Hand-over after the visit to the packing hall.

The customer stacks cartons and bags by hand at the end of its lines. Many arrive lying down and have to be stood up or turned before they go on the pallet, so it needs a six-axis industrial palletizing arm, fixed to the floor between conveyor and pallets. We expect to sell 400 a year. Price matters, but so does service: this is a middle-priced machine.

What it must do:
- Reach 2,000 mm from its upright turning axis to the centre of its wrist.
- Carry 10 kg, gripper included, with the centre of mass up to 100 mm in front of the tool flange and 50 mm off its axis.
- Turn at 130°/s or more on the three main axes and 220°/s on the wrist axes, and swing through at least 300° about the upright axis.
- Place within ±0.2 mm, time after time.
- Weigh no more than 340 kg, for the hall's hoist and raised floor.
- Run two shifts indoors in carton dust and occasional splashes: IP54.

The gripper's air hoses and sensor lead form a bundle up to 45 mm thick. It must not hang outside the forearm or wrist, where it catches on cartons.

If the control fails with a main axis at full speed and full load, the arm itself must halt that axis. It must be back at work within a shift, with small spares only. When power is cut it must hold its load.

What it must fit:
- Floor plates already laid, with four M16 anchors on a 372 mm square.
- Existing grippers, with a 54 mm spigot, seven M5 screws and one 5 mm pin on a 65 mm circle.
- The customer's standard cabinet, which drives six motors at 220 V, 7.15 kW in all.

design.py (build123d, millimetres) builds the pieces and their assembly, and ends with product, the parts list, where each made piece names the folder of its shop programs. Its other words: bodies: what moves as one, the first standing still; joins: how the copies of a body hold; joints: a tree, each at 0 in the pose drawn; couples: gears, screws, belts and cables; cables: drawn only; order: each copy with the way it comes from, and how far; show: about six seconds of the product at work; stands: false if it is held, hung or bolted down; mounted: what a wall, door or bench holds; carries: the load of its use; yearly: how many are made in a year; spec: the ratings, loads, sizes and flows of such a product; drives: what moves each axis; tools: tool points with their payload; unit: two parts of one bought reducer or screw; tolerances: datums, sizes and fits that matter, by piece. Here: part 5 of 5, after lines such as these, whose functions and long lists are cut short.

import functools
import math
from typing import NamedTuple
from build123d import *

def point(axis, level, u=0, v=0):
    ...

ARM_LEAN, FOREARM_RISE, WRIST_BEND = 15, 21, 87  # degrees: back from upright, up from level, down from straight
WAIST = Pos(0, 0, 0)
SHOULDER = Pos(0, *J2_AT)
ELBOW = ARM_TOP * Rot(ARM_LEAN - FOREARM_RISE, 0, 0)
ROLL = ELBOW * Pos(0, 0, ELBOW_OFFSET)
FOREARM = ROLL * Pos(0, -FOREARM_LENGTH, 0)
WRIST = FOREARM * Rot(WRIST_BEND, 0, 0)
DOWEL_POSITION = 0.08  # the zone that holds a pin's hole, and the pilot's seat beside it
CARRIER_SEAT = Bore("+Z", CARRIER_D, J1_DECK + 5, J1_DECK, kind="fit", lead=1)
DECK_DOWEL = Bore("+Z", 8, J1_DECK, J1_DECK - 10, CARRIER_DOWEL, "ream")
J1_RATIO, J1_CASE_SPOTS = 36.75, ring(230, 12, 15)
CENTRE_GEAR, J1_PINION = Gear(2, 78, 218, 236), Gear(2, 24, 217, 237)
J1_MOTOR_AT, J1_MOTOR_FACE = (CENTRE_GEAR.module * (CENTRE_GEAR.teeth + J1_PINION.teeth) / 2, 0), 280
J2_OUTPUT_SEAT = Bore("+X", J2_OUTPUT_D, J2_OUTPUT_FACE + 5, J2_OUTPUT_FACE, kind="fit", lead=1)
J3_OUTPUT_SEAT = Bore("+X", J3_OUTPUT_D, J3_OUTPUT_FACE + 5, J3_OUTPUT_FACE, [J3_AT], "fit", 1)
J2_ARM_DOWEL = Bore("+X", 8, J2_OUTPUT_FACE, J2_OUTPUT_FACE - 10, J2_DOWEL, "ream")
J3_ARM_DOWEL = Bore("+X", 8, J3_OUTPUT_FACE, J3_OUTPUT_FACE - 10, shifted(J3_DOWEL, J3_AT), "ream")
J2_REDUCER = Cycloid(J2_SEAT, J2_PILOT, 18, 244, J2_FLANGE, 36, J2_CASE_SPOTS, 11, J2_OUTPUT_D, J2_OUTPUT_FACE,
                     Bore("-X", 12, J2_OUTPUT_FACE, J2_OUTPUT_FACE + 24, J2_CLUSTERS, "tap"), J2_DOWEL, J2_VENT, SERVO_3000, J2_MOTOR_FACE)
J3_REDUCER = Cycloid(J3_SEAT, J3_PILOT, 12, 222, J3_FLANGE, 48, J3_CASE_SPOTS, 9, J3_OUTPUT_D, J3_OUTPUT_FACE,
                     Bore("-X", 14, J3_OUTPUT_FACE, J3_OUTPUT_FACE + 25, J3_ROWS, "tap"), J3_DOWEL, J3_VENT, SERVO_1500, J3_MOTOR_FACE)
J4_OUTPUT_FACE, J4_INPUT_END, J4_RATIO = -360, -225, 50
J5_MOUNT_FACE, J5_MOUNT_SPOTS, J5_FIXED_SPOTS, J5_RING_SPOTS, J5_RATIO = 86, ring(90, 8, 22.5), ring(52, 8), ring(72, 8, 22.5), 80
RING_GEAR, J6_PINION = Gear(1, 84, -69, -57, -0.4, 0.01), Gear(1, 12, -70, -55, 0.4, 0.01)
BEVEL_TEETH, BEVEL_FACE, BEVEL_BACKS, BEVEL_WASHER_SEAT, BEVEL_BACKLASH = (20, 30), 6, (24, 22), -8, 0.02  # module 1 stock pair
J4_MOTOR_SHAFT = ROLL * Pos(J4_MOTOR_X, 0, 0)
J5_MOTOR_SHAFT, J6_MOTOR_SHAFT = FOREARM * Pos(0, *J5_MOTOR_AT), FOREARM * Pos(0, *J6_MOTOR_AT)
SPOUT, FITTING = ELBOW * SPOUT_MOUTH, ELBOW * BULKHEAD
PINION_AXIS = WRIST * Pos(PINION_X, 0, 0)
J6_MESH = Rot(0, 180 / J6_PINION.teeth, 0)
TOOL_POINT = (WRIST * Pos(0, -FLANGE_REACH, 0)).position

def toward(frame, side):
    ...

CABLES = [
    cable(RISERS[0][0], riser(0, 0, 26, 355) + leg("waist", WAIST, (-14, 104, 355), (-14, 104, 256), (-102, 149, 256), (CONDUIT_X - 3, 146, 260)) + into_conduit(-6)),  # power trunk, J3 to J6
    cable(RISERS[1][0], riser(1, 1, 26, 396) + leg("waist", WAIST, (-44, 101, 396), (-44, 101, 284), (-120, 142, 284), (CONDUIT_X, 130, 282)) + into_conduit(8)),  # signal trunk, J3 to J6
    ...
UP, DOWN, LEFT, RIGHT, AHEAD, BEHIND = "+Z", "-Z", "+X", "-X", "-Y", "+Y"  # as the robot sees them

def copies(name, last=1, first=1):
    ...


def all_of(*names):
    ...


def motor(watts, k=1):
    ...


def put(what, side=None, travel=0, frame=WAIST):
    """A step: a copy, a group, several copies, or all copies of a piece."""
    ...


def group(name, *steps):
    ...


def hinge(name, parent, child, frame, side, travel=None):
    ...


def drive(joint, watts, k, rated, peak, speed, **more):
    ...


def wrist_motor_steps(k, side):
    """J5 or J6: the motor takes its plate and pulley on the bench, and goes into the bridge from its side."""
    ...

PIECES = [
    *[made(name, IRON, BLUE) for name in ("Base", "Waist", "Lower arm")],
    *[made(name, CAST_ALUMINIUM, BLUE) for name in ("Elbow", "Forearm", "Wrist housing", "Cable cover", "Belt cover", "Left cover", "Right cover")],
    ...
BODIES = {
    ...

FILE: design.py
    "elbow": [*all_of("Elbow", "J3 reducer case", "J3 case O-ring", "J3 case screw", "Lead bush", "Cable cover", "Conduit seal", "Cable cover screw", "J4 reducer case", "J4 case screw", "J4 motor plate",
                      "J4 plate screw", "J4 plate O-ring", "J4 motor screw", "J4 belt", "Belt cover", "Belt cover screw", "Liner seal",
                      "Conduit fitting", "Fitting nut", "Belt shield", "Shield screw", "Shield tie", "Buffer", "Buffer screw"),
              *motor(1500, 2), *motor(750), "Motor O-ring-2", *copies("Motor screw", 8, 5), *copies("Grease plug", 12, 9)],
    "J3 rotor": ["Servo 1500 rotor-2", "J3 reducer input-1", "Input screw-2"],
    "J4 input": all_of("J4 reducer input", "J4 pulley", "Belt guide", "J4 pulley screw"),
    "J4 rotor": ["Servo 750 rotor-1", "J4 motor pulley-1", "Set screw-1"],
    "forearm": [*all_of("Forearm", "J4 reducer output", "Guard tube", "Forearm screw", "Access plug", "Core plug", "Left cover", "Right cover", "Cover screw", "Wrist motor plate", "Wrist plate screw",
                        "J5 belt", "J6 belt", "J5 mount", "J5 mount screw", "J5 reducer case", "J5 case screw", "Support bearing outer", "Forearm washer",
                        "Guard screw", "Hub tie", "Liner", "Liner screw", "Zero plug", "Small motor screw"),
                "Dowel-4", *motor(200), *motor(200, 2)],
    "J5 input": ["J5 reducer input-1", "J5 pulley-1", "Set screw-4"],
    "J5 rotor": ["Servo 200 rotor-1", "Wrist motor pulley-1", "Set screw-2"],
    "J6 rotor": ["Servo 200 rotor-2", "Wrist motor pulley-2", "Set screw-3"],
    "wrist": all_of("Wrist housing", "J5 reducer output", "J5 output screw", "Wrist grease plug", "End cap", "Support bearing inner", "Trunnion", "Bearing retainer", "Trunnion screw",
                    "Sleeve seal", "J6 bearing outer", "J6 bearing screw", "Seal plate", "Wrist O-ring", "Flange seal", "Seal plate screw",
                    "Small bearing outer", "Cross bearing outer", "Cross shim", "Cross seal", "Trunnion O-ring", "Eccentric bush", "Eccentric screw"),
    "J6 cross shaft": [*all_of("Cross shaft", "Pulley key", "J6 pulley", "Pulley washer", "Pulley screw", "Bevel pinion", "Bevel pin", "Cross bearing inner"), "Shaft shim-1"],
    "J6 pinion": [*all_of("Pinion shaft", "Pinion spacer", "Bevel key", "Bevel wheel", "Bevel washer", "Bevel screw", "Small bearing inner"), "Shaft shim-2"],
    "flange": all_of("Tool flange", "J6 bearing inner", "Ring gear", "Ring gear screw", "Flange screw"),
}


def bearing(name, k):
    return [f"{name} bearing inner-{k}", f"{name} bearing outer-{k}"]


ORDER = [
    put("Base"), put("Stop pin", UP, 110), put("Keeper washer", UP, 70), put("Keeper screw", UP, 80), put("Stop sleeve", UP, 30), put("Dowel-1", UP, 80),
    put("Hose nipple-1", DOWN, 110), {"put": ["Hose nipple-2"], "path": [[-20, 0, 0], [0, 0, -70]]}, put("Outlet plug", LEFT, 20),
    {"put": ["Harness seal-1"], "path": [[0, -60, 0], [0, 0, -100]]}, put("Base earth screw", BEHIND, 90),
    {"put": ["Base clamp-1"], "path": [[0, 70, 0], [0, 0, 40], [0, 90, 0]]}, put(copies("Clamp screw", 2), BEHIND, 170),
    group("terminals", put("Terminal plate"), put(all_of("Cabinet socket", "Signal socket"), BEHIND, 25), put("Socket screw", BEHIND, 40), put("Earth screw", BEHIND, 45), put("Earth nut", AHEAD, 25)),
    put("Terminal gasket", BEHIND, 20), put("@terminals", BEHIND, 50), put("Terminal screw", BEHIND, 50),
    group("hatch", put("Battery hatch"), put("Standoff", BEHIND, 15), put("Battery board", AHEAD, 15), put("Board screw", AHEAD, 15), put("Cell holder", AHEAD, 20), put("Holder screw", AHEAD, 35),
          put("Cell", AHEAD, 35)),
    put("Hatch gasket", BEHIND, 35), put("@hatch", BEHIND, 60), put("Hatch screw", BEHIND, 40),
    # waist, on the bench
    group("J1 reducer", put(all_of("J1 reducer carrier", "J1 reducer case", "J1 reducer input")), put("Centre gear", UP, 40), put("Centre gear screw", UP, 35),
          put(all_of("Centre bearing inner", "Centre bearing outer"), UP, 20), put("Case O-ring-1", UP, 80), put(all_of("J1 carrier O-ring", "Outlet O-ring"), DOWN, 15)),
    group("waist", put("Waist"), put("Tube seal", DOWN, 100), put("@J1 reducer", DOWN, 100), put("J1 case screw", DOWN, 95), put(copies("Grease plug", 2), UP, 40), put(copies("Grease plug", 6, 3), LEFT, 30)),
    put("@waist", UP, 90), put("J1 carrier screw", DOWN, 150),
    group("cable tube", put("Cable tube"), put("Tube O-ring", UP, 180)), put("@cable tube", DOWN, 290), put("Tube screw", DOWN, 120),
    put("Waist clamp", UP, 60), put(copies("Clamp screw", 4, 3), UP, 60),
    group("J1 motor", put([*motor(1500), "Servo 1500 rotor-1"]), put("Motor O-ring-1", DOWN, 65), put("J1 pinion", DOWN, 60), put("Pinion washer", DOWN, 15), put("Pinion screw", DOWN, 30)),
    put("@J1 motor", UP, 80), put(copies("Motor screw", 4), UP, 220),
    # shoulder
    group("J2 reducer", put(all_of("J2 reducer case", "J2 reducer output", "J2 reducer input")), put("Case O-ring-2", LEFT, 90), put(["J2 output O-ring-1", "Centre O-ring-1", "Vent O-ring-1"], RIGHT, 15)),
    put("@J2 reducer", RIGHT, 140), put("J2 case screw", RIGHT, 80), put("J2 stop", RIGHT, 40), put("J2 stop screw", RIGHT, 80),
    group("J2 motor", put([*motor(3000), "Servo 3000 rotor-1"]), put("J2 motor O-ring", RIGHT, 70)),
    put("@J2 motor", LEFT, 120), put("J2 motor screw", LEFT, 250), put("Input screw-1", RIGHT, 100),
    group("arm", put("Lower arm"), put(copies("Dowel", 3, 2), LEFT, 90), put(copies("Grease plug", 8, 7), RIGHT, 60)),
    put("@arm", RIGHT, 150), put("J2 hub screw", RIGHT, 90),
    # elbow, on the bench
    group("J3 reducer", put(all_of("J3 reducer case", "J3 reducer output", "J3 reducer input")), put("J3 case O-ring", LEFT, 100), put(["J3 output O-ring-1", "Centre O-ring-2", "Vent O-ring-2"], RIGHT, 15)),
    group("J3 motor", put([*motor(1500, 2), "Servo 1500 rotor-2"]), put("Motor O-ring-2", RIGHT, 65)),
    group("J4 motor", put([*motor(750), "Servo 750 rotor-1"]), put("J4 motor plate", BEHIND, 45, ELBOW), put("J4 motor screw", AHEAD, 160, ELBOW), put("J4 plate O-ring", BEHIND, 40, ELBOW),
          put("J4 motor pulley", BEHIND, 40, ELBOW), put("Set screw-1", DOWN, 35, ELBOW)),
    group("elbow", put("Elbow"), put(copies("Grease plug", 12, 9), LEFT, 55), put("@J3 reducer", RIGHT, 140), put("J3 case screw", RIGHT, 90), put("@J3 motor", LEFT, 120), put(copies("Motor screw", 8, 5), LEFT, 220), put("Input screw-2", RIGHT, 110),
          put("Buffer", RIGHT, 70), put("Buffer screw", RIGHT, 90), put("Lead bush", LEFT, 30),
          put(all_of("J4 reducer case", "J4 reducer output", "J4 reducer input"), AHEAD, 150, ELBOW), put("J4 case screw", AHEAD, 60, ELBOW),
          put("J4 pulley", BEHIND, 90, ELBOW), put("Belt guide", BEHIND, 45, ELBOW), put("J4 pulley screw", BEHIND, 90, ELBOW), put("@J4 motor", AHEAD, 60, ELBOW), put("J4 plate screw", AHEAD, 170, ELBOW),
          {"put": ["J4 belt-1"], "in_place": "wound"}, put("Belt shield", BEHIND, 40, ELBOW), put("Shield screw", BEHIND, 70, ELBOW), put("Guard tube", AHEAD, 255, ELBOW), put("Guard screw", AHEAD, 20, ELBOW)),
    put("@elbow", LEFT, 100), put("J3 hub screw", RIGHT, 90),
    group("forearm", put("Forearm"), put("Zero plug", LEFT, 30), put("Dowel-4", BEHIND, 25, FOREARM), put(copies("Core plug", 3), RIGHT, 50), put(copies("Core plug", 6, 4), LEFT, 50)),
    put("@forearm", AHEAD, 30, FOREARM), put("Forearm washer", AHEAD, 280, FOREARM), put("Forearm screw", AHEAD, 320, FOREARM), put("Access plug", AHEAD, 20, FOREARM),
    # wrist, on the bench
    group("pinion shaft", put("Pinion shaft"), put(bearing("Small", 1), BEHIND, 55, WRIST), put("Pinion spacer", BEHIND, 50, WRIST), put("Eccentric bush", BEHIND, 55, WRIST),
          put(bearing("Small", 2), BEHIND, 25, WRIST), put("Shaft shim-2", BEHIND, 20, WRIST), put("Bevel key", LEFT, 15, PINION_AXIS * J6_MESH), put("Bevel wheel", BEHIND, 20, WRIST), put("Bevel washer", BEHIND, 15, WRIST), put("Bevel screw", BEHIND, 20, WRIST)),
    group("flange", put(all_of("J6 bearing inner", "J6 bearing outer")), put("Ring gear", BEHIND, 20, WRIST), put("Ring gear screw", BEHIND, 35, WRIST)),
    group("seal plate", put("Seal plate"), put("Flange seal", AHEAD, 20, WRIST), put("Wrist O-ring", BEHIND, 15, WRIST)),
    group("wrist", put("Wrist housing"), put("Sleeve seal", AHEAD, 55, WRIST), put("@pinion shaft", BEHIND, 135, WRIST), put("End cap", BEHIND, 25, WRIST), put("@flange", AHEAD, 60, WRIST),
          put("Eccentric screw", DOWN, 70, WRIST), put("Wrist grease plug-3", DOWN, 40, WRIST),
          put("J6 bearing screw", AHEAD, 45, WRIST), put("@seal plate", AHEAD, 20, WRIST), put("Seal plate screw", AHEAD, 25, WRIST), put("Tool flange", AHEAD, 35, WRIST),
          put("Flange screw", AHEAD, 55, WRIST), put("Wrist grease plug-1", UP, 20, WRIST), put("Wrist grease plug-2", DOWN, 20, WRIST)),
    put("@wrist", AHEAD, 170, WRIST),
    put(all_of("J5 reducer case", "J5 reducer output", "J5 reducer input"), RIGHT, 60), put("J5 output screw", RIGHT, 65), put("J5 mount", RIGHT, 45), put("J5 case screw", RIGHT, 45),
    put("J5 mount screw", RIGHT, 45), put("J5 pulley", RIGHT, 25), put("Set screw-4", UP, 25, FOREARM),
    group("cross shaft", put("Cross shaft"), put(bearing("Cross", 1), RIGHT, 35), put(bearing("Cross", 2), LEFT, 35), put("Bevel pinion", RIGHT, 20), put("Bevel pin", UP, 25, WRIST)),
    group("trunnion", put("Trunnion"), put(all_of("Support bearing inner", "Support bearing outer"), RIGHT, 25), put("Trunnion O-ring", RIGHT, 10), put("Cross shim-1", LEFT, 25),
          put("@cross shaft", LEFT, 45), put("Cross shim-2", LEFT, 25)),
    group("retainer", put("Bearing retainer"), put("Cross seal", RIGHT, 15)),
    put("@trunnion", LEFT, 55), put("@retainer", LEFT, 25), put("Trunnion screw", LEFT, 45), put("Shaft shim-1", LEFT, 15), put("Pulley key", BEHIND, 15, WRIST), put("J6 pulley", LEFT, 30),
    put("Pulley washer", LEFT, 15), put("Pulley screw", LEFT, 25),
    *wrist_motor_steps(1, RIGHT), *wrist_motor_steps(2, LEFT), {"put": ["J5 belt-1", "J6 belt-1"], "in_place": "wound"},
    # clamps and covers, once the harness is in
    put(copies("Conduit saddle", 2), RIGHT, 80), put("Saddle screw", RIGHT, 90),
    put("Right cover", RIGHT, 40), put("Left cover", LEFT, 40), put(copies("Cover screw", 12), RIGHT, 45), put(copies("Cover screw", 24, 13), LEFT, 45),
    {"put": all_of("Hub tie", "Shield tie"), "in_place": "tied"}, put("Liner", BEHIND, 340, ELBOW), put("Liner screw", DOWN, 30, FOREARM),
    group("belt cover", put("Belt cover"), put("Liner seal", BEHIND, 15, ELBOW)), put("@belt cover", BEHIND, 55, ELBOW), put("Belt cover screw", BEHIND, 60, ELBOW),
    group("cable cover", put("Cable cover"), put("Conduit seal", DOWN, 50, FITTING), put("Conduit fitting", DOWN, 60, FITTING),
          {"put": ["Fitting nut-1"], "path": [toward(FITTING, UP) * 10, toward(SPOUT, UP) * 50, toward(SPOUT, LEFT) * 70]}),
    put("@cable cover", RIGHT, 30), put("Cable cover screw", RIGHT, 85),
    group("side plate", put("Side plate"), put("Weld gland", RIGHT, 20), put("Gland nut", LEFT, 20), put("Hose plug", RIGHT, 15)), put("@side plate", RIGHT, 30), put("Side plate screw", RIGHT, 45),
    put("Top cover", UP, 30), put("Top cover screw", UP, 30), put("Hose strap", UP, 30), put("Strap screw", UP, 30), put("Eye bolt", UP, 30),
]

# Motor torque x ratio x 0.8 (0.7 through a strain wave), or less where the drive limits the current: at J5 to the reducer's rating, at J6 to that of the keys and the pinion's bearings.
# The J4 reducer drags with 1.4 N m to start, 2.2 at half speed and 2.8 at full speed. Of the 4.8 N m that the belt brings, (4.8 - 2.2) x 50 x 0.85 = 110 N m are left at half speed.
# To reach full speed in 0.3 s the motor gives 1.7 N m to rotor and pulleys, 1.4 to the drag and 0.4 to the load: 3.5 of the 5.7 to which its drive limits it.
# Stretched out with its load the arm asks 1,095 N m of J2, and with J2's peak torque it tilts the J1 reducer with 2,900 N m
DRIVES = [drive("J1", 1500, 1, 680, 2000, 150), drive("J2", 3000, 1, 1380, 2690, 148), drive("J3", 1500, 2, 690, 1960, 148),
          drive("J4", 750, 1, 85, 260, 313), drive("J5", 200, 1, 29, 56, 246), drive("J6", 200, 2, 15, 30, 717, **{"with": "J5"})]

product = {
    "name": "Six-axis hollow-wrist handling and palletizing arm, 2,000 mm, 10 kg",
    "yearly": 400,
    "pieces": {name: entry for part in PIECES for name, entry in part.items()},
    "bodies": BODIES,
    # Bearing bores, dowels, the spring pin, lip seals, the end cap and the lead bush have their interference as sold, or from a j5 seat, and are drawn at nominal size
    # The outer rings of the two large ball bearings and of the J6 pinion's pair are bonded in their seats with a retaining compound that can be parted
    # The standoffs are clinched: their heads sink flush and the sheet flows into a groove, which is not drawn
    "joins": [*[[c, "Battery hatch-1", "press"] for c in all_of("Standoff")], ["Cell-1", "Cell holder-1", "snap"], *[[c, "Forearm-1", "snap"] for c in all_of("Access plug", "Core plug")],
              ["Hub tie-1", "Guard tube-1", "tie"], ["Shield tie-1", "Belt shield-1", "tie"], *[[c, "Eccentric bush-1", "glue"] for c in all_of("Small bearing outer")],
              ["Hose plug-1", "Side plate-1", "snap"], ["Centre bearing outer-1", "Waist-1", "glue"], ["Support bearing outer-1", "Forearm-1", "glue"],
              *[[a, b, "press"] for a, b in (
                  ("Dowel-1", "Base-1"), ("Dowel-2", "Lower arm-1"), ("Dowel-3", "Lower arm-1"), ("Dowel-4", "Forearm-1"), ("Lead bush-1", "Elbow-1"), ("Zero plug-1", "Forearm-1"),
                  ("Harness seal-1", "Base-1"), ("Stop sleeve-1", "Stop pin-1"), ("Bevel pin-1", "Cross shaft-1"),
                  ("Tube seal-1", "Waist-1"), ("Sleeve seal-1", "Wrist housing-1"), ("End cap-1", "Wrist housing-1"), ("Flange seal-1", "Seal plate-1"),
                  ("Cross seal-1", "Bearing retainer-1"), ("Liner seal-1", "Belt cover-1"), ("Centre bearing inner-1", "J1 reducer input-1"), ("Support bearing inner-1", "Trunnion-1"),
                  *[(c, "Cross shaft-1") for c in all_of("Cross bearing inner")], *[(c, "Pinion shaft-1") for c in all_of("Small bearing inner")])]],
    # Ranges count from the pose as drawn: J2 -88 to +138 from upright, J3 -150 to +80 from square, J5 +-130 from straight.
    # They are the controller's. Stops stand just beyond them at J1 (+-171), J2 (-89, +139) and J3 (-152, +88); the wrist's axes have none
    "joints": [hinge("J1", "base", "waist", WAIST, UP, [-170, 170]),
               hinge("J2", "waist", "arm", SHOULDER, LEFT, [ARM_LEAN - 88, ARM_LEAN + 138]),
               hinge("J3", "arm", "elbow", ELBOW, LEFT, [FOREARM_RISE - ARM_LEAN - 150, FOREARM_RISE - ARM_LEAN + 80]),
               hinge("J4", "elbow", "forearm", ROLL, BEHIND, [-180, 180]),
               hinge("J5", "forearm", "wrist", FOREARM, LEFT, [-130 - WRIST_BEND, 130 - WRIST_BEND]),
               hinge("J6", "wrist", "flange", WRIST, BEHIND, [-350, 350]),
               *[hinge(name, parent, name, frame, side) for name, parent, frame, side in (
                   ("J1 centre gear", "waist", WAIST, UP), ("J1 rotor", "waist", Pos(*J1_MOTOR_AT), UP), ("J2 rotor", "waist", SHOULDER, LEFT), ("J3 rotor", "elbow", ELBOW, LEFT),
                   ("J4 input", "elbow", ROLL, BEHIND), ("J4 rotor", "elbow", J4_MOTOR_SHAFT, BEHIND), ("J5 input", "forearm", FOREARM, LEFT), ("J5 rotor", "forearm", J5_MOTOR_SHAFT, LEFT),
                   ("J6 pinion", "wrist", PINION_AXIS, BEHIND), ("J6 cross shaft", "wrist", WRIST, LEFT), ("J6 rotor", "forearm", J6_MOTOR_SHAFT, LEFT))]],
    "couples": [{"follows": "J1 centre gear", "drive": "J1", "ratio": -J1_RATIO, "between": ["J1 reducer input-1", "J1 reducer carrier-1"], "unit": True},
                {"follows": "J1 rotor", "drive": "J1 centre gear", "ratio": -CENTRE_GEAR.teeth / J1_PINION.teeth, "between": ["J1 pinion-1", "Centre gear-1"]},
                {"follows": "J2 rotor", "drive": "J2", "ratio": J2_REDUCER.ratio, "between": ["J2 reducer input-1", "J2 reducer output-1"], "unit": True},
                {"follows": "J3 rotor", "drive": "J3", "ratio": -J3_REDUCER.ratio, "between": ["J3 reducer input-1", "J3 reducer output-1"], "unit": True},
                {"follows": "J4 input", "drive": "J4", "ratio": -J4_RATIO, "between": ["J4 reducer input-1", "J4 reducer output-1"], "unit": True},
                {"follows": "J4 rotor", "drive": "J4 input", "between": ["J4 motor pulley-1", "J4 pulley-1"], "belt": "J4 belt-1"},
                {"follows": "J5 input", "drive": "J5", "ratio": J5_RATIO + 1, "between": ["J5 reducer input-1", "J5 reducer output-1"], "unit": True},  # the flexspline stands still
                {"follows": "J5 rotor", "drive": "J5 input", "between": ["Wrist motor pulley-1", "J5 pulley-1"], "belt": "J5 belt-1"},
                {"follows": "J6 pinion", "drive": "J6", "ratio": -RING_GEAR.teeth / J6_PINION.teeth, "between": ["Pinion shaft-1", "Ring gear-1"]},
                {"follows": "J6 cross shaft", "drive": "J6 pinion", "ratio": BEVEL_TEETH[1] / BEVEL_TEETH[0], "between": ["Bevel pinion-1", "Bevel wheel-1"]},
                # The belt passes the J5 axis, so the J6 rotor also turns three times as far as J5 does, to keep the flange still; a couple has one drive only
                {"follows": "J6 rotor", "drive": "J6 cross shaft", "between": ["Wrist motor pulley-2", "J6 pulley-1"], "belt": "J6 belt-1"}],
    "drives": DRIVES,
    "tolerances": {name: {"features": [{"at": tuple(point(b.side, (b.top + b.floor) / 2, *b.spots[0])), "d": b.d, "size": "H7", "position": DOWEL_POSITION} for b in bores]}
                   for name, bores in (("Base", (CARRIER_SEAT, DECK_DOWEL)), ("Lower arm", (J2_OUTPUT_SEAT, J2_ARM_DOWEL, J3_OUTPUT_SEAT, J3_ARM_DOWEL)))},
    "tools": [{"on": "Tool flange-1", "at": TOOL_POINT, "payload_kg": 10}],
    "carries": [{"on": ["Tool flange-1"], "newtons": 100}],
    "cables": CABLES,
    "order": ORDER,
    "show": [{"move": {"J1": -70, "J2": 35, "J3": 35, "J5": -46}, "seconds": 1.2}, {"move": {"J2": 50, "J3": 38, "J5": -64}, "seconds": 0.6},
             {"move": {"J2": 25, "J3": 5, "J5": -6}, "seconds": 0.8}, {"move": {"J1": 105, "J2": 45, "J3": -22, "J4": 60, "J5": 0, "J6": 180}, "seconds": 1.7},
             {"move": {"J2": 75, "J3": -19, "J4": 0, "J5": -32}, "seconds": 0.9}, {"move": {"J1": 0, "J2": 0, "J3": 0, "J5": 0, "J6": 0}, "seconds": 1.4}],
    "stands": False,
    "mounted": ["Base-1"],
    "spec": {"grams": 285000, "volts": 220, "watts": 7150, "ip": 54, "mates": [["Tool flange-1", "PCD 65"], ["Base-1", "holes 372"]],
             "loads": [{"joint": d["joint"], "newton_metres": d["peak"]} for d in DRIVES]},
}
